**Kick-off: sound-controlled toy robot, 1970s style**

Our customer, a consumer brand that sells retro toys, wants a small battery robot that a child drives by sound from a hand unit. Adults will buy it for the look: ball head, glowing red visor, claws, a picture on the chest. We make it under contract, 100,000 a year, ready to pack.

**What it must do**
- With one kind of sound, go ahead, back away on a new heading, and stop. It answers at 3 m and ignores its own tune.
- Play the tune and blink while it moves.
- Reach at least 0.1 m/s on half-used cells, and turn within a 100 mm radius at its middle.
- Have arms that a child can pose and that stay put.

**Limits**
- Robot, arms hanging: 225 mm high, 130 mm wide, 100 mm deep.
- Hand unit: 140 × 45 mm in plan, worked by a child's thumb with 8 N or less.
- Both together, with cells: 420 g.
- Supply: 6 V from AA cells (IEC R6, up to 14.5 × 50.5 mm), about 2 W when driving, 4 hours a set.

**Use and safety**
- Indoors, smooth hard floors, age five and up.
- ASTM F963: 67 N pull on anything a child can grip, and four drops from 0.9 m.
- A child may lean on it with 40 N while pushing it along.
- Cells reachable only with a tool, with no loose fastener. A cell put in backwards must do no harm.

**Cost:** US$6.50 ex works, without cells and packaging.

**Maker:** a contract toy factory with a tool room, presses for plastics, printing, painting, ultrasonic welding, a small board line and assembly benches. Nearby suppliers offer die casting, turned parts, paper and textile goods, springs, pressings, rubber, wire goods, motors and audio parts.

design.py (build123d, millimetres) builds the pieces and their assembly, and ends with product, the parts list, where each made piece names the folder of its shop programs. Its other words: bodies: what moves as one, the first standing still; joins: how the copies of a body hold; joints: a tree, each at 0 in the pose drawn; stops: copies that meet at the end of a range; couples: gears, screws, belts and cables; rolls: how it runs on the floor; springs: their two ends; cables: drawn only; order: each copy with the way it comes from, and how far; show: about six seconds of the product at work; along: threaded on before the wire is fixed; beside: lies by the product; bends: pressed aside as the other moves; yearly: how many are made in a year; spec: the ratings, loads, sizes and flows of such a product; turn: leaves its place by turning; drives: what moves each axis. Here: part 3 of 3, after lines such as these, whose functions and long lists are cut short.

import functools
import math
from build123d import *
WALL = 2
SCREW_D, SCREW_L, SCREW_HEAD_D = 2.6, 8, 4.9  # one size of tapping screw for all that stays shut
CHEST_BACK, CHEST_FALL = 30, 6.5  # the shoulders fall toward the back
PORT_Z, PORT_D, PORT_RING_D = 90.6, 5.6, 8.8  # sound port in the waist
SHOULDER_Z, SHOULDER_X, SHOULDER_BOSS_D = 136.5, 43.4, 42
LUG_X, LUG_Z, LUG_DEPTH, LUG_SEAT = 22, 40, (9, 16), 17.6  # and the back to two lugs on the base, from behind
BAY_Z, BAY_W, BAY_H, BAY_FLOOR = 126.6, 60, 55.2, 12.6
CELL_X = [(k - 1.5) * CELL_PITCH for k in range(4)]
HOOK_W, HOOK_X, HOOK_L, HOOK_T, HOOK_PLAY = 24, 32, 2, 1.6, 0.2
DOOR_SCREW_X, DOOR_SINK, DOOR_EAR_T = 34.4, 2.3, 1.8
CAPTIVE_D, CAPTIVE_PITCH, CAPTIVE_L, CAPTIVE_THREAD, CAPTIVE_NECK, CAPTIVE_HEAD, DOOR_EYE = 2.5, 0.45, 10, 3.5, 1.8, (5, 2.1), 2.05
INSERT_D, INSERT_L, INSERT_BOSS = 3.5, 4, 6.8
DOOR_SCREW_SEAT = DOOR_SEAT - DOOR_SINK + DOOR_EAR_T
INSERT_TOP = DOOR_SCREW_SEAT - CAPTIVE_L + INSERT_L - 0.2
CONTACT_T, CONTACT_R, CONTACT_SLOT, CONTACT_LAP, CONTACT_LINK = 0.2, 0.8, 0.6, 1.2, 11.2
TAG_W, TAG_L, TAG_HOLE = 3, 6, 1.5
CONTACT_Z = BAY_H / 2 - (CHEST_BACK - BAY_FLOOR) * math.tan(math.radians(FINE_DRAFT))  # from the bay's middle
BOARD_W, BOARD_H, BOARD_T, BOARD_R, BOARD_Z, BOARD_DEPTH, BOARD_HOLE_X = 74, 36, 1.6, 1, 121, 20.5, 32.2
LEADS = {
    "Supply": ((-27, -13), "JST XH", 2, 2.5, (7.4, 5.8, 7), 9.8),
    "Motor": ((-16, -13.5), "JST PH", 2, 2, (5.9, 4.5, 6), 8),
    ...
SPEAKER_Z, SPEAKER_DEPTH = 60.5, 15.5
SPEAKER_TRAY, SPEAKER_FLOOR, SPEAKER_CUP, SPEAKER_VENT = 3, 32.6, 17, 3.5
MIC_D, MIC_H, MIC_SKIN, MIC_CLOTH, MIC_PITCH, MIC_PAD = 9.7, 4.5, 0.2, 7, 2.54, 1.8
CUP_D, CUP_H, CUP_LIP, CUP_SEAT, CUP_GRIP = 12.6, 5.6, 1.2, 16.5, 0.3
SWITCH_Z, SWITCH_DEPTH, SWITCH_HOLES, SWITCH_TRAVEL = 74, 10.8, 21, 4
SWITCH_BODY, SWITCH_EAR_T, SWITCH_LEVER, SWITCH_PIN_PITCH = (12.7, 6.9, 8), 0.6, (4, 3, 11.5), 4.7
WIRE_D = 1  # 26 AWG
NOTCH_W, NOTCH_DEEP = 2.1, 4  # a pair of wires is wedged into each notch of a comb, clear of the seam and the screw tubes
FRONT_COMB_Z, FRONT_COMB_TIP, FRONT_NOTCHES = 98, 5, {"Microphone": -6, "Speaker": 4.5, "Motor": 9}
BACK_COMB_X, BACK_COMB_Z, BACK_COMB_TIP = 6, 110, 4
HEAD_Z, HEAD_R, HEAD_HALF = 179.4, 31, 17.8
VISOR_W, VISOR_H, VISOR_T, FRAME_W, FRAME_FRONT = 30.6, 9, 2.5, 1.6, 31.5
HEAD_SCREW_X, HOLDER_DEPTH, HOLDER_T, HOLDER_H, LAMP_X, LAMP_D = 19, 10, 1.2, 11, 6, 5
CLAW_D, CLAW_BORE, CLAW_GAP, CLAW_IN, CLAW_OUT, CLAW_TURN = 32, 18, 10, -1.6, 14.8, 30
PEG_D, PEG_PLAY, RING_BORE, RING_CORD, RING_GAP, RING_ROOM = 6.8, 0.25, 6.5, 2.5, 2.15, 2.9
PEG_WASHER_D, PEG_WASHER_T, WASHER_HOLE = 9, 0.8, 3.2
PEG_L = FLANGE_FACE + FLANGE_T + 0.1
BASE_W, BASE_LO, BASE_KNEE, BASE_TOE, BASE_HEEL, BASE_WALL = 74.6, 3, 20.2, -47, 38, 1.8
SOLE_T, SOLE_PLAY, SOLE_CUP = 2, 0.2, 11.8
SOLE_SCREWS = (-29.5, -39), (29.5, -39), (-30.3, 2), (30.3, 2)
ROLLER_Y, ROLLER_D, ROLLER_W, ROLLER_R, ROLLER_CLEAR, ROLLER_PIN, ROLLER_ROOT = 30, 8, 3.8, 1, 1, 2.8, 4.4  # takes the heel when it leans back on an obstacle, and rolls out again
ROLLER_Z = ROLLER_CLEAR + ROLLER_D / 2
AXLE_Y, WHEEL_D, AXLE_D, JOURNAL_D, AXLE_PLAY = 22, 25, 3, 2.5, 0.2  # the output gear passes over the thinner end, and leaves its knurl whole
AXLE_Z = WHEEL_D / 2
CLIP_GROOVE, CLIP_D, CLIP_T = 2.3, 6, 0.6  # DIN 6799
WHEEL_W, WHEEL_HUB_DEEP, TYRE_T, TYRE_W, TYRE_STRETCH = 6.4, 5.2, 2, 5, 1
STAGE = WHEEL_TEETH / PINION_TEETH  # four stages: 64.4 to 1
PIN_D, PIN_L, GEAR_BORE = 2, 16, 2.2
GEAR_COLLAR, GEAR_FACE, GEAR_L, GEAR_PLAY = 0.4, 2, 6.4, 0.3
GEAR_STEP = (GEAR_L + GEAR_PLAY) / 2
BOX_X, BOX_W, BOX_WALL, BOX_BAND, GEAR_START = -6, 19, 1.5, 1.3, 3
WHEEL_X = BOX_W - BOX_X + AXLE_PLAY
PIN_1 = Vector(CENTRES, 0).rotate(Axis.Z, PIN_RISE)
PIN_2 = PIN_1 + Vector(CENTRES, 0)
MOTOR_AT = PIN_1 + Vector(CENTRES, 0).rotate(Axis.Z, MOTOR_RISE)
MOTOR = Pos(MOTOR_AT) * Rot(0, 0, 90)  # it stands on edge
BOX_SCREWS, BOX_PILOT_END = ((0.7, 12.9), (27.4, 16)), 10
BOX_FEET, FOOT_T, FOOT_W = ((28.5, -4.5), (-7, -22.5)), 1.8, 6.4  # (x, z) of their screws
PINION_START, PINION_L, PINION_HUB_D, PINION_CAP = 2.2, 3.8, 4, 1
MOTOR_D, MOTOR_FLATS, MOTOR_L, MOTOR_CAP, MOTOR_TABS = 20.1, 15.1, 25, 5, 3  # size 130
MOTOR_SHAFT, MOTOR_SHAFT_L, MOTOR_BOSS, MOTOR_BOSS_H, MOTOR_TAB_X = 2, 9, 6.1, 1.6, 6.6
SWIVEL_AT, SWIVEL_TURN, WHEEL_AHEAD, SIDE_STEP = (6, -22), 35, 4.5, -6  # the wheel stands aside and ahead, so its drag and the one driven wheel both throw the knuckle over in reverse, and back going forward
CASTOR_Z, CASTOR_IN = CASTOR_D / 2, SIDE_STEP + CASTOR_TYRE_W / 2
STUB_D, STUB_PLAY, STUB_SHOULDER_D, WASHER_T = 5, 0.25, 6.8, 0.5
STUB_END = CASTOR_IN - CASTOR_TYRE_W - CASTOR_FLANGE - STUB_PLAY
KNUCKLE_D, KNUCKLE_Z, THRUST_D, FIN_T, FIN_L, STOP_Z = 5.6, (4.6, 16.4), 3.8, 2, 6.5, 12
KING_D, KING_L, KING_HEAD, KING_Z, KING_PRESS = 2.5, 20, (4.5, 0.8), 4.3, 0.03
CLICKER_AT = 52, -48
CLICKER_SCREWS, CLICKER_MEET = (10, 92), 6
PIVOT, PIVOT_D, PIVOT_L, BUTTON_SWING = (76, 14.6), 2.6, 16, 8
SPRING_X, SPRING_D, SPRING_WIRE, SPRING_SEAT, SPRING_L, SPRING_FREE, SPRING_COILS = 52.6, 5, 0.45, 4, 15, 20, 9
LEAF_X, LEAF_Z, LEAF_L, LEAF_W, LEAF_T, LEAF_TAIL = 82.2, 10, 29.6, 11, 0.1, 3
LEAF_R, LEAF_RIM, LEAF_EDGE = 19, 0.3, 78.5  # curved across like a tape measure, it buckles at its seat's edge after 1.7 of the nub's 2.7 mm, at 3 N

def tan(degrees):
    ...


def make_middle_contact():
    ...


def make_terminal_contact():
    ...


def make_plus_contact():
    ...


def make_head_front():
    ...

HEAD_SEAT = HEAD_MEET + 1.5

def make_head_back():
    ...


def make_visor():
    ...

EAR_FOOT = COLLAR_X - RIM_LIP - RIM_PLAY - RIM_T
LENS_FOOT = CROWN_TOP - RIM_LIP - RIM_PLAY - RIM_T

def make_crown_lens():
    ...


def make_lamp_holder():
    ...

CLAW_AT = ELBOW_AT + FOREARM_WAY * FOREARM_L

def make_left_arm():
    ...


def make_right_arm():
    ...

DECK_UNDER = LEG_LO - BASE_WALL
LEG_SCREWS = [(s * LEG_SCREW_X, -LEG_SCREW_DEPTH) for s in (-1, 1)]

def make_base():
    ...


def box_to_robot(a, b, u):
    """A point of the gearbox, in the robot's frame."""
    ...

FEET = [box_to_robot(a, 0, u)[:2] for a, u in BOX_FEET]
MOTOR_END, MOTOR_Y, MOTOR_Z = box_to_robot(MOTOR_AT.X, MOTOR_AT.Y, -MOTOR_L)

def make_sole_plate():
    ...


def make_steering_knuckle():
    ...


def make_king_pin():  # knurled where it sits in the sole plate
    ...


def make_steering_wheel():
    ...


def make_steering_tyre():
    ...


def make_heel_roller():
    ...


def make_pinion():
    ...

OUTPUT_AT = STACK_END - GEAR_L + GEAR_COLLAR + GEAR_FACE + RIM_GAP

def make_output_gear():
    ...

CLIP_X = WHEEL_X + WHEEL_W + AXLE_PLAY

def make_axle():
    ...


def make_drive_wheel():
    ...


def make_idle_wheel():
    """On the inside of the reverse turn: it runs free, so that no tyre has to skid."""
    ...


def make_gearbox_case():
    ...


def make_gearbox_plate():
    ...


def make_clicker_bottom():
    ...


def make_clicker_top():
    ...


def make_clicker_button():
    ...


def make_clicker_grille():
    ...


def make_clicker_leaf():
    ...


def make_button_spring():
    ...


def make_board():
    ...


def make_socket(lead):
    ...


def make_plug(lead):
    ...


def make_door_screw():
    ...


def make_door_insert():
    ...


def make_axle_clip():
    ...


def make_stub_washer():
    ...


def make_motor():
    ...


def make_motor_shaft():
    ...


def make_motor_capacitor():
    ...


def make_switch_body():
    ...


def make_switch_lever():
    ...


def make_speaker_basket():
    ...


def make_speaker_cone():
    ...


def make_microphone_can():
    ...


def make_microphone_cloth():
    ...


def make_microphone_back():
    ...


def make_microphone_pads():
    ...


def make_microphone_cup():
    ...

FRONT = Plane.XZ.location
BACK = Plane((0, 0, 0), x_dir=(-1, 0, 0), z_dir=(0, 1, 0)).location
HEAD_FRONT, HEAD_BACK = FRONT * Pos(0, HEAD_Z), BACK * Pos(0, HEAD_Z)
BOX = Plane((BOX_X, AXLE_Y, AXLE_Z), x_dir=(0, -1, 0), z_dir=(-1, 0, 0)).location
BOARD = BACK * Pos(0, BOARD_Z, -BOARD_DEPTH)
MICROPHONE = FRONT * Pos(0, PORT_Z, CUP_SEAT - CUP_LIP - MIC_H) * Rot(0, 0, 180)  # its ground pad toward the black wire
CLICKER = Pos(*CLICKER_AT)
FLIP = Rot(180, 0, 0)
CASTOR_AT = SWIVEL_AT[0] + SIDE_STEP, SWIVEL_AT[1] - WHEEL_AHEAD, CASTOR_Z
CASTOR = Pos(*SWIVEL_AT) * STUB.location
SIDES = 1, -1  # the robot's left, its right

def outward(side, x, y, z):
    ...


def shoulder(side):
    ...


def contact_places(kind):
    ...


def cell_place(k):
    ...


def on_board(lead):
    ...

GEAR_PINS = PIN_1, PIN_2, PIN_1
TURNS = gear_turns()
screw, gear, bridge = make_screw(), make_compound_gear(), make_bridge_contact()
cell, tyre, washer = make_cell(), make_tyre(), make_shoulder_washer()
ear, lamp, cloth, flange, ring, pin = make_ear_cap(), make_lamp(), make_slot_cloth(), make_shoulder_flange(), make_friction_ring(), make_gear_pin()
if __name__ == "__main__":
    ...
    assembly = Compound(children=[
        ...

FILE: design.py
        BACK * Pos(DOOR_SCREW_X, BAY_Z, DOOR_SCREW_SEAT) * make_door_screw(),  # Door screw-1
        BACK * Pos(DOOR_SCREW_X, BAY_Z, INSERT_TOP) * make_door_insert(),  # Door insert-1
        *[place * bridge for place in contact_places("+-")],  # Bridge contact
        *[place * make_middle_contact() for place in contact_places("-+")],  # Middle contact
        *[place * make_terminal_contact() for place in contact_places("-")],  # Terminal contact
        *[place * make_plus_contact() for place in contact_places("+")],  # Plus contact
        *[cell_place(k) * cell for k in range(4)],  # Cell
        BACK * Pos(0, SWITCH_Z, SWITCH_DEPTH) * make_switch_body(),  # Switch body-1
        BACK * Pos(0, SWITCH_Z, SWITCH_DEPTH) * make_switch_lever(),  # Switch lever-1
        *[BACK * Pos(s * SWITCH_HOLES / 2, SWITCH_Z, SWITCH_DEPTH - SWITCH_EAR_T) * FLIP * screw for s in SIDES],  # Switch screw
        BOARD * make_board(),  # Board-1
        *[BOARD * Pos(s * BOARD_HOLE_X, 0, BOARD_T) * screw for s in SIDES],  # Board screw
        on_board("Supply") * make_socket("Supply"),  # Supply socket-1
        on_board("Supply") * make_plug("Supply"),  # Supply plug-1
        on_board("Motor") * make_socket("Motor"),  # Motor socket-1
        on_board("Motor") * make_plug("Motor"),  # Motor plug-1
        on_board("Speaker") * make_socket("Speaker"),  # Speaker socket-1
        on_board("Speaker") * make_plug("Speaker"),  # Speaker plug-1
        on_board("Microphone") * make_socket("Microphone"),  # Microphone socket-1
        on_board("Microphone") * make_plug("Microphone"),  # Microphone plug-1
        on_board("Lamp") * make_socket("Lamp"),  # Lamp socket-1
        on_board("Lamp") * make_plug("Lamp"),  # Lamp plug-1
        FRONT * Pos(0, SPEAKER_Z, SPEAKER_DEPTH) * make_speaker_basket(),  # Speaker basket-1
        FRONT * Pos(0, SPEAKER_Z, SPEAKER_DEPTH) * make_speaker_cone(),  # Speaker cone-1
        FRONT * Pos(0, PORT_Z, CUP_SEAT) * make_microphone_cup(),  # Microphone cup-1
        MICROPHONE * make_microphone_can(),  # Microphone can-1
        MICROPHONE * make_microphone_cloth(),  # Microphone cloth-1
        MICROPHONE * make_microphone_back(),  # Microphone back-1
        MICROPHONE * make_microphone_pads(),  # Microphone pads-1
        HEAD_FRONT * make_head_front(),  # Head front-1
        HEAD_BACK * make_head_back(),  # Head back-1
        *[HEAD_BACK * Pos(s * HEAD_SCREW_X, 0, HEAD_SEAT) * screw for s in SIDES],  # Head screw
        HEAD_FRONT * Pos(0, 0, FRAME_FRONT - VISOR_T) * make_visor(),  # Visor-1
        *[outward(s, EAR_FOOT, 0, HEAD_Z) * ear for s in SIDES],  # Ear cap
        Pos(0, 0, HEAD_Z + LENS_FOOT) * make_crown_lens(),  # Crown lens-1
        HEAD_FRONT * Pos(0, 0, HOLDER_DEPTH - HOLDER_T) * make_lamp_holder(),  # Lamp holder-1
        *[HEAD_FRONT * Pos(s * LAMP_X, 0, HOLDER_DEPTH - HOLDER_T - 1) * lamp for s in SIDES],  # Lamp
        shoulder(1) * make_left_arm(),  # Left arm-1
        shoulder(-1) * make_right_arm(),  # Right arm-1
        *[outward(s, SHOULDER_X - RING_ROOM + RING_CORD / 2, 0, SHOULDER_Z) * ring for s in SIDES],  # Friction ring
        *[outward(s, SHOULDER_X, 0, SHOULDER_Z) * flange for s in SIDES],  # Shoulder flange
        *[shoulder(s) * Pos(0, 0, -PEG_L) * FLIP * washer for s in SIDES],  # Shoulder washer
        *[shoulder(s) * Pos(0, 0, -PEG_L - PEG_WASHER_T) * FLIP * screw for s in SIDES],  # Shoulder screw
        Pos() * make_base(),  # Base-1
        *[Pos(*at, DECK_UNDER) * FLIP * screw for at in LEG_SCREWS],  # Leg screw
        *[BACK * Pos(s * LUG_X, LUG_Z, LUG_SEAT) * screw for s in SIDES],  # Lug screw
        Pos() * make_sole_plate(),  # Sole plate-1
        *[Pos(*at, BASE_LO + SOLE_CUP - BASE_WALL) * FLIP * screw for at in SOLE_SCREWS],  # Sole screw
        BOX * make_gearbox_case(),  # Gearbox case-1
        BOX * make_gearbox_plate(),  # Gearbox plate-1
        *[BOX * Pos(*at) * FLIP * screw for at in BOX_SCREWS],  # Gearbox screw
        *[Pos(*at, AXLE_Z + FOOT_T / 2) * screw for at in FEET],  # Foot screw
        BOX * MOTOR * make_motor(),  # Motor-1
        BOX * MOTOR * make_motor_shaft(),  # Motor shaft-1
        BOX * MOTOR * Pos(0, 0, -0.3 - MOTOR_L - MOTOR_TABS) * make_motor_capacitor(),  # Motor capacitor-1
        BOX * Pos(MOTOR_AT) * Pos(0, 0, PINION_START) * make_pinion(),  # Pinion-1
        *[BOX * Pos(at) * Pos(0, 0, (BOX_W - PIN_L) / 2) * pin for at in (PIN_1, PIN_2)],  # Gear pin
        *[BOX * Pos(at) * Pos(0, 0, GEAR_START + k * GEAR_STEP) * Rot(0, 0, TURNS[k + 1]) * gear for k, at in enumerate(GEAR_PINS)],  # Compound gear
        BOX * Pos(0, 0, OUTPUT_AT) * Rot(0, 0, TURNS[4]) * make_output_gear(),  # Output gear-1
        outward(-1, 0, AXLE_Y, AXLE_Z) * make_axle(),  # Axle-1
        outward(-1, WHEEL_X, AXLE_Y, AXLE_Z) * make_drive_wheel(),  # Drive wheel-1
        outward(1, WHEEL_X, AXLE_Y, AXLE_Z) * make_idle_wheel(),  # Idle wheel-1
        outward(1, CLIP_X, AXLE_Y, AXLE_Z) * make_axle_clip(),  # Axle clip-1
        *[outward(s, WHEEL_X + WHEEL_W - TYRE_W, AXLE_Y, AXLE_Z) * tyre for s in SIDES],  # Tyre
        outward(1, 0, ROLLER_Y, ROLLER_Z) * make_heel_roller(),  # Heel roller-1
        Pos(*SWIVEL_AT) * make_steering_knuckle(),  # Steering knuckle-1
        Pos(*SWIVEL_AT, KING_Z) * make_king_pin(),  # King pin-1
        CASTOR * Pos(0, 0, CASTOR_IN) * FLIP * make_steering_wheel(),  # Steering wheel-1
        CASTOR * Pos(0, 0, CASTOR_IN) * FLIP * make_steering_tyre(),  # Steering tyre-1
        CASTOR * Pos(0, 0, STUB_END) * FLIP * make_stub_washer(),  # Stub washer-1
        CASTOR * Pos(0, 0, STUB_END - WASHER_T) * FLIP * screw,  # Stub screw-1
        CLICKER * make_clicker_bottom(),  # Clicker bottom-1
        CLICKER * make_clicker_top(),  # Clicker top-1
        CLICKER * make_clicker_button(),  # Clicker button-1
        CLICKER * make_clicker_grille(),  # Clicker grille-1
        CLICKER * Pos(LEAF_X, 0, LEAF_Z) * make_clicker_leaf(),  # Clicker leaf-1
        CLICKER * Pos(LEAF_X, 0, LEAF_Z + LEAF_R - math.sqrt((LEAF_R - LEAF_T) ** 2 - (SCREW_HEAD_D / 2) ** 2)) * screw,  # Leaf screw-1
        CLICKER * Pos(SPRING_X, 0, SPRING_SEAT) * make_button_spring(),  # Button spring-1
        *[CLICKER * Pos(x, 0, CLICKER_MEET - WALL) * FLIP * screw for x in CLICKER_SCREWS],  # Clicker screw
    ])

WHITE, BLUE, ORANGE, RED, DARK = "#ebe5d3 plastic", "#1c4fa8 plastic", "#f04a0c plastic", "#a50d1a clear", "#26282b plastic"
MOULDED = {
    "Body front": ("ABS", WHITE), "Body back": ("ABS", WHITE), "Battery door": ("ABS", WHITE), "Head front": ("ABS", WHITE), "Head back": ("ABS", WHITE), "Base": ("ABS", WHITE),
    "Visor": ("PS", RED), "Ear cap": ("PS", RED), "Crown lens": ("PS", RED), "Lamp holder": ("ABS", DARK),
    "Left arm": ("polycarbonate (PC)", BLUE), "Right arm": ("polycarbonate (PC)", BLUE), "Shoulder flange": ("ABS", BLUE),
    "Sole plate": ("ABS", DARK), "Gearbox case": ("acetal (POM)", "#8a8f94 plastic"), "Gearbox plate": ("acetal (POM)", "#8a8f94 plastic"),
    "Pinion": ("acetal (POM)", "white plastic"), "Compound gear": ("acetal (POM)", "white plastic"), "Output gear": ("acetal (POM)", "white plastic"),
    "Drive wheel": ("acetal (POM)", DARK), "Idle wheel": ("acetal (POM)", DARK), "Heel roller": ("PA6", DARK), "Tyre": ("rubber EPDM", "black rubber"), "Microphone cup": ("rubber EPDM", "black rubber"),
    "Steering knuckle": ("acetal (POM)", DARK), "Steering wheel": ("PA6", DARK), "Steering tyre": ("rubber EPDM", "black rubber"),
    "Clicker bottom": ("ABS", ORANGE), "Clicker top": ("ABS", ORANGE), "Clicker button": ("ABS", "#1d6f9c plastic"), "Clicker grille": ("ABS", "#3d414b plastic"),
}
STRIPS = "Bridge contact", "Middle contact", "Terminal contact", "Plus contact"
OTHERWISE_MADE = {
    "Screen card": ("PET", "#39465c plastic"), "Slot cloth": ("fabric", "black"), "Axle": ("cold-heading steel C10C", "zinc steel"), "King pin": ("cold-heading steel C10C", "zinc steel"), "Board": ("FR4", "green"),
    **{name: ("stainless spring steel 301", "nickel") for name in STRIPS},
    "Clicker leaf": ("stainless spring steel 301", "stainless steel"), "Button spring": ("stainless steel 304", "stainless steel"),
}
SCREWS = "Body", "Switch", "Board", "Head", "Shoulder", "Leg", "Lug", "Sole", "Gearbox", "Foot", "Stub", "Leaf", "Clicker"
MOTOR_UNIT, SPEAKER = "small brushed DC motor 130, 6 V, 12500 rpm, knurled shaft", "small loudspeaker 40 x 5.5, 8 ohm, 1 W"
CAPSULE = "electret microphone capsule 9.7 x 4.5, solder pads, -44 dB"
SWITCH = "panel slide switch SPDT with ears, 3 A, 4 mm travel"
pieces = {name: {"folder": name.lower().replace(" ", "_"), "material": material, "finish": finish} for name, (material, finish) in (MOULDED | OTHERWISE_MADE).items()}
for name in *STRIPS, "Clicker leaf":
    pieces[name]["flexible"] = True
pieces |= {f"{name} screw": {"bought": f"TAPPING {SCREW_D}x{SCREW_L}"} for name in SCREWS}
pieces |= {
    "Cell": {"bought": "CELL AA"},
    "Lamp": {"bought": f"LED {LAMP_D}", "finish": "red"},
    "Gear pin": {"bought": f"ISO2338 {PIN_D}x{PIN_L}"},
    "Stub washer": {"bought": "ISO7089 M3"},
    "Shoulder washer": {"bought": "large or penny washer ISO7093 M3, 9 x 0.8, zinc steel", "material": "mild steel", "finish": "zinc steel", "grams": 0.35},
    "Axle clip": {"bought": f"DIN6799 {CLIP_GROOVE}"},
    "Door insert": {"bought": f"INSERT M{CAPTIVE_D}x{INSERT_L}"},
    "Door screw": {"bought": f"captive pan-head screw M{CAPTIVE_D}x{CAPTIVE_L}, cross recess, neck {CAPTIVE_NECK}", "material": "steel", "finish": "zinc steel", "grams": 0.5,
                   "threads": [{"male": True, "d": CAPTIVE_D, "pitch": CAPTIVE_PITCH, "from": (0, 0, CAPTIVE_THREAD - CAPTIVE_L), "to": (0, 0, -CAPTIVE_L)}]},
    "Friction ring": {"bought": f"ORING {RING_BORE}x{RING_CORD}"},  # 70 Shore, squeezed 15% between peg and flange: about 0.04 N m against the arm's 0.006
    "Motor": {"bought": MOTOR_UNIT, "material": "steel", "finish": "zinc steel", "grams": 16.6},
    "Motor shaft": {"bought": MOTOR_UNIT, "material": "steel", "finish": "steel", "grams": 0.27},
    "Motor capacitor": {"bought": "ceramic disc capacitor 100 nF 50 V", "material": "ceramic", "finish": "#c8802c plastic", "grams": 0.15},
    "Speaker basket": {"bought": SPEAKER, "material": "zinc steel", "finish": "zinc steel", "grams": 10.6},
    "Speaker cone": {"bought": SPEAKER, "material": "paper or polyester film", "finish": "black", "grams": 0.32, "flexible": True},
    "Microphone can": {"bought": CAPSULE, "material": "aluminium", "finish": "aluminium", "grams": 0.35},
    "Microphone cloth": {"bought": CAPSULE, "material": "felt", "finish": "black", "grams": 0.01},
    "Microphone back": {"bought": CAPSULE, "material": "FR4", "finish": "green", "grams": 0.2},
    "Microphone pads": {"bought": CAPSULE, "material": "brass", "finish": "tin", "grams": 0.02},
    "Switch body": {"bought": SWITCH, "material": "zinc steel", "finish": "zinc steel", "grams": 2},
    "Switch lever": {"bought": SWITCH, "material": "pom", "finish": "black plastic", "grams": 0.3},
}
for lead, (_, series, ways, pitch, *_) in LEADS.items():
    for half in "socket", "plug":
        pieces[f"{lead} {half}"] = {"bought": f"{series} connector, {ways} ways, pitch {pitch}", "material": "PA6", "finish": "white plastic", "grams": 0.15}
X, Y, Z = (1, 0, 0), (0, 1, 0), (0, 0, 1)
MINUS_X, MINUS_Y, MINUS_Z = (-1, 0, 0), (0, -1, 0), (0, 0, -1)


def copies(name, count):
    return [f"{name}-{k + 1}" for k in range(count)]


def put(names, way=None, travel=20):
    names = [names] if isinstance(names, str) else names
    return {"put": names, "from": way, "travel": travel} if way else {"put": names}


def hinge(name, moves, at, axis=X, on="frame", **more):
    return {"name": name, "type": "hinge", "on": on, "moves": moves, "at": at, "axis": axis, **more}


def in_clicker(x, z):
    return CLICKER_AT[0] + x, CLICKER_AT[1], z


def wire(colour, *points):
    return {"d": WIRE_D, "finish": f"{colour} plastic", "through": [["frame", at, way] for at, way in points]}


def at_plug(lead, pin):
    """Pins count from the plug's middle: -1 and 1 of two; -2, 0 and 2 of three."""
    (x, y), _, _, pitch, _, plugged = LEADS[lead]
    return (pin * pitch / 2 - x, BOARD_T + plugged - BOARD_DEPTH, BOARD_Z + y), Y


def in_comb(lead, side):
    """Down through the front's comb."""
    return [((FRONT_NOTCHES[lead] + side * WIRE_D / 2, 1.5 - FRONT_COMB_TIP - NOTCH_DEEP, FRONT_COMB_Z + up), MINUS_Z) for up in (1.5, -1.5)]


def service_loop(side):
    """Slack that lets the back lie beside the front while it is plugged in; it ends in the back's comb."""
    x, y = BACK_COMB_X + side * WIRE_D / 2, BACK_COMB_TIP + NOTCH_DEEP - 1.5
    return ((26 + side, -1, 118), Z), ((16, 3 + side, 131 - side), MINUS_X), *[((x, y, BACK_COMB_Z + up), MINUS_Z) for up in (1.5, -1.5)]


def chassis_loop(y):
    """Slack that lets the sole plate be lowered out of the base."""
    return ((6, y, 58), MINUS_X), ((-6, y, 51), MINUS_Z), ((11, y, 44), X)


TAG_Y, TAG_Z = BAY_FLOOR - TAG_L, BAY_Z - CONTACT_Z + CONTACT_T / 2
SWITCH_PIN_Y = SWITCH_DEPTH - SWITCH_BODY[2] - 3
LAMP_LEG_Y, MIC_BACK, SPEAKER_BACK = HOLDER_T - HOLDER_DEPTH + 5, CUP_LIP + MIC_H + 0.2 - CUP_SEAT, SPEAKER_TRAY + 1.3 - SPEAKER_DEPTH

SPEAKER_TAG_Z, MOTOR_TAG_X = SPEAKER_Z + (SPEAKER_FLOOR + SPEAKER_CUP) / 4, MOTOR_END + MOTOR_TABS - 0.6
DOOR_SWING = 12
CONTACT_COPIES = ["Bridge contact-2", *[f"{name}-1" for name in STRIPS]]
SOCKETS, PLUGS = ([f"{lead} {half}-1" for lead in LEADS] for half in ("socket", "plug"))
CLAW = tuple((shoulder(1) * Pos(CLAW_AT) * Pos(0, 0, CLAW_OUT / 2)).position)

product = {
    "name": "Sonic Control a battery toy",
    "yearly": 100000,
    "pieces": pieces,
    "bodies": {
        "frame": ["Body front-1"],
        "axle": ["Axle-1", "Output gear-1", "Drive wheel-1", "Tyre-2", "Axle clip-1"],
        "idle wheel": ["Idle wheel-1", "Tyre-1"], "heel roller": ["Heel roller-1"],
        "third gear": ["Compound gear-3"], "second gear": ["Compound gear-2"], "first gear": ["Compound gear-1"],
        "rotor": ["Motor shaft-1", "Pinion-1"],
        "knuckle": ["Steering knuckle-1", "Stub washer-1", "Stub screw-1"],
        "steering wheel": ["Steering wheel-1", "Steering tyre-1"],
        "left arm": ["Left arm-1", "Shoulder washer-1", "Shoulder screw-1"],
        "right arm": ["Right arm-1", "Shoulder washer-2", "Shoulder screw-2"],
        "switch lever": ["Switch lever-1"],
        "button": ["Clicker button-1"],
    },
    "joins": [
        *[[name, "Body front-1", "glue"] for name in ("Screen card-1", "Slot cloth-1", "Slot cloth-2", "Speaker basket-1")],
        ["Microphone cup-1", "Body front-1", "press"], ["Microphone can-1", "Microphone cup-1", "press"],
        ["Visor-1", "Head front-1", "glue"], ["Clicker grille-1", "Clicker top-1", "glue"],
        *[[name, "Lamp holder-1", "glue"] for name in copies("Lamp", 2)],
        *[[name, "Board-1", "solder"] for name in SOCKETS],
        ["Motor capacitor-1", "Motor-1", "solder"],
        ["Pinion-1", "Motor shaft-1", "press"],
        *[[name, "Axle-1", "press"] for name in ("Output gear-1", "Drive wheel-1")], ["Axle clip-1", "Axle-1", "snap"],
        ["Tyre-1", "Idle wheel-1", "press"], ["Tyre-2", "Drive wheel-1", "press"], ["Door insert-1", "Body back-1", "press"],
        ["Steering tyre-1", "Steering wheel-1", "press"], ["King pin-1", "Sole plate-1", "press"],
        *[[name, "Body back-1", "press"] for name in CONTACT_COPIES],  # only their barbs grip
    ],
    "joints": [
        hinge("drive", "axle", (0, AXLE_Y, AXLE_Z)),
        *[hinge(name, name, box_to_robot(at.X, at.Y, GEAR_START + k * GEAR_STEP + GEAR_L / 2)) for k, (name, at) in enumerate(zip(("first gear", "second gear", "third gear"), GEAR_PINS))],
        hinge("idle wheel", "idle wheel", (WHEEL_X + WHEEL_W / 2, AXLE_Y, AXLE_Z)),
        hinge("heel roller", "heel roller", (0, ROLLER_Y, ROLLER_Z)),
        hinge("motor", "rotor", (BOX_X, MOTOR_Y, MOTOR_Z)),
        hinge("swivel", "knuckle", (*SWIVEL_AT, sum(KNUCKLE_Z) / 2), Z, range=[0, SWIVEL_TURN], holds_by="load"),
        hinge("steering wheel", "steering wheel", CASTOR_AT, on="knuckle"),
        hinge("left shoulder", "left arm", (SHOULDER_X, 0, SHOULDER_Z), MINUS_X, holds_by=["Friction ring-1", "Left arm-1"]),
        hinge("right shoulder", "right arm", (-SHOULDER_X, 0, SHOULDER_Z), MINUS_X, holds_by=["Friction ring-2", "Right arm-1"]),
        {"name": "switch", "type": "slide", "on": "frame", "moves": "switch lever", "at": (0, SWITCH_DEPTH, SWITCH_Z), "axis": MINUS_X, "range": [0, SWITCH_TRAVEL]},
        hinge("button", "button", in_clicker(*PIVOT), MINUS_Y, range=[0, BUTTON_SWING]),
    ],
    "stops": [
        *[{"joint": "swivel", "at": at, "between": ["Steering knuckle-1", "Sole plate-1"]} for at in (0, SWIVEL_TURN)],
        *[{"joint": "switch", "at": at, "between": ["Switch lever-1", "Switch body-1"]} for at in (0, SWITCH_TRAVEL)],
        {"joint": "button", "at": 0, "between": ["Clicker button-1", "Clicker top-1"]},
        {"joint": "button", "at": BUTTON_SWING, "between": ["Clicker button-1", "Clicker bottom-1"]},
    ],
    "couples": [
        {"follows": "third gear", "drive": "drive", "ratio": -STAGE, "between": ["Compound gear-3", "Output gear-1"]},
        {"follows": "second gear", "drive": "third gear", "ratio": -STAGE, "between": ["Compound gear-2", "Compound gear-3"]},
        {"follows": "first gear", "drive": "second gear", "ratio": -STAGE, "between": ["Compound gear-1", "Compound gear-2"]},
        {"follows": "motor", "drive": "first gear", "ratio": -STAGE, "between": ["Pinion-1", "Compound gear-1"]},
    ],
    # Bridge and series diode leave the motor about 4 V on half-used cells: 6400 rpm at 0.4 mN m; on new ones 2.1 mN m blocked. Four stages at 0.9 each: 100 rpm, 0.13 m/s.
    "drives": [{"joint": "drive", "by": ["Motor-1", "Motor shaft-1"], "rated": 0.017, "peak": 0.089, "speed": 600, "brake": False}],
    "rolls": {"along": MINUS_Y, "wheels": [["idle wheel", "Tyre-1"], ["drive", "Tyre-2"], ["steering wheel", "Steering tyre-1"]], "driven_by": "drive"},
    "springs": [{"copy": "Button spring-1", "from": ["frame", in_clicker(SPRING_X, SPRING_SEAT)], "to": ["button", in_clicker(SPRING_X, SPRING_SEAT + SPRING_L)]}],
    "bends": [["Clicker leaf-1", "Clicker button-1"]],
    "beside": ["Clicker bottom-1"],
    # Supply: four AA cells in series, 6.4 to 4.2 V, 0.27 A running and 0.75 A at most; the slide switch in the plus lead cuts it all; fuse and series diode on the board (J1).
    # Cell rail, 6.1 to 3.7 V: the motor, 0.2 A running and 0.6 A blocked, from the bridge U3 (1 A, from 2.7 V) through J2 and a pair down the left leg; it coasts to rest before it reverses.
    # Cell rail: the speaker, 60 mA, from the melody chip U4, its filter and Q3 through J3; two lamps, 8 mA each, from the flasher in U1 and Q4 through J5 and the neck.
    # Regulated rail, 3.3 V and 3 mA from U5: timers, counter, melody chip, and the microphone, 0.5 mA, through J4 into the amplifier U6. There is no brake or encoder.
    "cables": [
        wire("red", ((CELL_X[0], TAG_Y, TAG_Z), MINUS_Y), ((-13, 0, 102), X), ((-7, -1, 90), MINUS_Z), ((-SWITCH_PIN_PITCH, -6, 80), MINUS_Z), ((-SWITCH_PIN_PITCH, SWITCH_PIN_Y, SWITCH_Z), Y)),
        wire("red", at_plug("Supply", 1), *service_loop(-1), ((3, 1, 92), (-0.2, -0.3, -1)), ((0, -6, 80), MINUS_Z), ((0, SWITCH_PIN_Y, SWITCH_Z), Y)),
        wire("black", at_plug("Supply", -1), *service_loop(1), ((15, 0, 101.5), X), ((CELL_X[3], TAG_Y, TAG_Z), Y)),
        wire("yellow", at_plug("Motor", 1), *in_comb("Motor", 1), ((11, -3, 82), (0.2, 0.3, -1)), *chassis_loop(7), ((MOTOR_TAG_X, MOTOR_Y, MOTOR_Z + MOTOR_TAB_X + 0.2), MINUS_Z)),
        wire("blue", at_plug("Motor", -1), *in_comb("Motor", -1), ((9.6, -4.4, 82), (0.2, 0.3, -1)), *chassis_loop(3), ((21.6, 3.4, 34), (0.3, 0, -1)), ((27.4, 4.6, 25.6), (0, 0.3, -1)), ((MOTOR_END + MOTOR_TABS, MOTOR_Y, MOTOR_Z - MOTOR_TAB_X), MINUS_X)),
        *[wire(colour, at_plug("Speaker", s), *in_comb("Speaker", s), ((4.4 + s, -6.4, 81), (-0.2, 0, -1)), ((s * 1.7, SPEAKER_BACK, SPEAKER_TAG_Z), MINUS_Y)) for s, colour in ((1, "green"), (-1, "white"))],
        *[wire(colour, at_plug("Microphone", s), ((-14, -6 - s, 107 + s), X), *in_comb("Microphone", s), ((s * MIC_PITCH / 2, MIC_BACK, PORT_Z), MINUS_Y)) for s, colour in ((1, "orange"), (-1, "black"))],
        *[wire(colour, at_plug("Lamp", 2 * s), ((1.6 + 1.3 * s, 0, 153), Z), ((1.8 * s, 1, 163), (0.2 * s, 0.2, 1)), ((s * 6.4, 6, HEAD_Z - 6), Z), ((s * (LAMP_X + 1.25), LAMP_LEG_Y, HEAD_Z), MINUS_Y)) for s, colour in ((1, "red"), (-1, "orange"))],
        wire("black", at_plug("Lamp", 0), ((1.6, 0, 153), Z), ((0, 1, 163), (0, 0.2, 1)), ((3.6, 6, HEAD_Z - 6), Z), ((LAMP_X - 1.25, LAMP_LEG_Y, HEAD_Z), MINUS_Y)),
        wire("black", ((LAMP_X - 1.25, LAMP_LEG_Y, HEAD_Z), Y), ((0, LAMP_LEG_Y + 5, HEAD_Z), MINUS_X), ((1.25 - LAMP_X, LAMP_LEG_Y, HEAD_Z), MINUS_Y)),
    ],
    # Gears, axle and king pin are greased as they go in; steering wheel and heel roller run dry. The wires are soldered within the groups
    "order": [
        {"group": "axle", "steps": [put("Axle-1"), put("Output gear-1", MINUS_X, 25)]},
        {"group": "motor", "steps": [put(["Motor-1", "Motor shaft-1"]), put("Pinion-1", MINUS_X, 10), put("Motor capacitor-1", X, 10)]},
        *[{"group": wheel.lower(), "steps": [put(f"{wheel}-1"), put(f"Tyre-{k}", way, 10)]} for k, wheel, way in ((1, "Idle wheel", X), (2, "Drive wheel", MINUS_X))],
        {"group": "gearbox", "steps": [
            put("Gearbox case-1"), put(copies("Gear pin", 2), X), put("@axle", X, 30), *[put(name, X) for name in copies("Compound gear", 3)[::-1]],
            put("Gearbox plate-1", X, 48), put(copies("Gearbox screw", 2), X, 40), put("@motor", X, 45),
            put("@drive wheel", MINUS_X, 10), put("@idle wheel", X, 12), put("Axle clip-1", MINUS_Y, 8), put("Heel roller-1", X, 8)]},
        {"group": "steering wheel", "steps": [put("Steering wheel-1"), put("Steering tyre-1", X, 8)]},
        {"group": "knuckle", "steps": [put("Steering knuckle-1"), *[put(name, MINUS_X, 12) for name in ("@steering wheel", "Stub washer-1", "Stub screw-1")]]},
        {"group": "chassis", "steps": [put("Sole plate-1"), put("@knuckle", MINUS_Z), put("King pin-1", MINUS_Z, 28), put("@gearbox", Z, 30), put(copies("Foot screw", 2), Z, 35)]},
        {"group": "lamps", "steps": [put("Lamp holder-1"), put(copies("Lamp", 2), Y, 12)]},
        {"group": "head", "steps": [
            put("Head front-1"), put("Visor-1", MINUS_Y, 6), put("@lamps", Y, 25), put([*copies("Ear cap", 2), "Crown lens-1"], Y, 15), put("Head back-1", Y), put(copies("Head screw", 2), Y, 50)]},
        *[{"group": arm.lower(), "steps": [put(f"{arm}-1"), *[put(f"{name}-{k}", way, 12) for name in ("Friction ring", "Shoulder flange", "Shoulder washer", "Shoulder screw")]]} for k, arm, way in ((1, "Left arm", MINUS_X), (2, "Right arm", X))],
        {"group": "back", "steps": [
            put("Body back-1"), put("Door insert-1", MINUS_Y, 25), put(CONTACT_COPIES, Y, 26), put(["Switch body-1", "Switch lever-1"], MINUS_Y, 30), put(copies("Switch screw", 2), MINUS_Y, 25)]},
        {"group": "microphone", "steps": [put("Microphone cup-1"), put([f"Microphone {part}-1" for part in ("can", "cloth", "back", "pads")], Y, 8)]},
        {"group": "board", "steps": [put("Board-1"), put(SOCKETS, Y, 10)]},
        {"group": "clicker top", "steps": [put("Clicker top-1"), put("Clicker grille-1", MINUS_Z)]},
        {"group": "clicker", "steps": [
            put("Clicker bottom-1"), put("Clicker leaf-1", Z, 10), put("Leaf screw-1", Z, 15), put("Button spring-1", Z, 12), put("Clicker button-1", Z, 12), put("@clicker top", Z), put(copies("Clicker screw", 2), MINUS_Z, 15)]},
        put("Body front-1"), put(copies("Slot cloth", 2), Y, 25), put(["Speaker basket-1", "Speaker cone-1"], Y), put("@microphone", Y),
        put("@board", Y, 25), put(copies("Board screw", 2), Y, 30),
        put("Base-1", MINUS_Z, 12), put(copies("Leg screw", 2), MINUS_Z, 42), put("@chassis", MINUS_Z, 40), put(copies("Sole screw", 4), MINUS_Z, 24),
        put("@head", Y, 35), put("@left arm", Y, 45), put("@right arm", Y, 45), put(PLUGS, Y),
        put("@back", Y, 35), put(copies("Body screw", 4), Y, 54), put(copies("Lug screw", 2), Y, 15),
        put("Screen card-1", MINUS_Y, 5), put(copies("Cell", 4), Y),
        {"put": ["Battery door-1"], "turn": {"at": (HOOK_X, CHEST_BACK, BAY_Z), "axis": MINUS_Z, "angle": DOOR_SWING}, "path": [(-3, 3 * tan(DOOR_SWING), 0), (0, 10, 0)]},
        put("Door screw-1", Y, 12), put("@clicker", Z, 30),
    ],
    "show": [
        {"move": {"switch": SWITCH_TRAVEL, "left shoulder": 75, "right shoulder": 100}, "seconds": 1},
        {"move": {"button": BUTTON_SWING}, "seconds": 0.2}, {"move": {"button": 0}, "light": True, "seconds": 0.2},
        {"move": {"drive": 720}, "seconds": 1.4, "steady": True},
        {"move": {"button": BUTTON_SWING}, "seconds": 0.2}, {"move": {"button": 0, "swivel": SWIVEL_TURN}, "seconds": 0.4},
        {"move": {"drive": 0}, "seconds": 1.4, "steady": True},
        {"move": {"button": BUTTON_SWING}, "seconds": 0.2}, {"move": {"button": 0}, "light": False, "seconds": 0.2},
        {"move": {"left shoulder": 0, "right shoulder": 0, "swivel": 0, "switch": 0}, "seconds": 1},
    ],
    "spec": {"grams": 374, "size": [None, None, 200], "volts": 6, "watts": 2, "run_hours": 4, "use": "toy, indoors",
             "loads": [{"on": "Left arm-1", "newtons": 67, "way": X, "at": CLAW}]},  # the tension test for toys
}
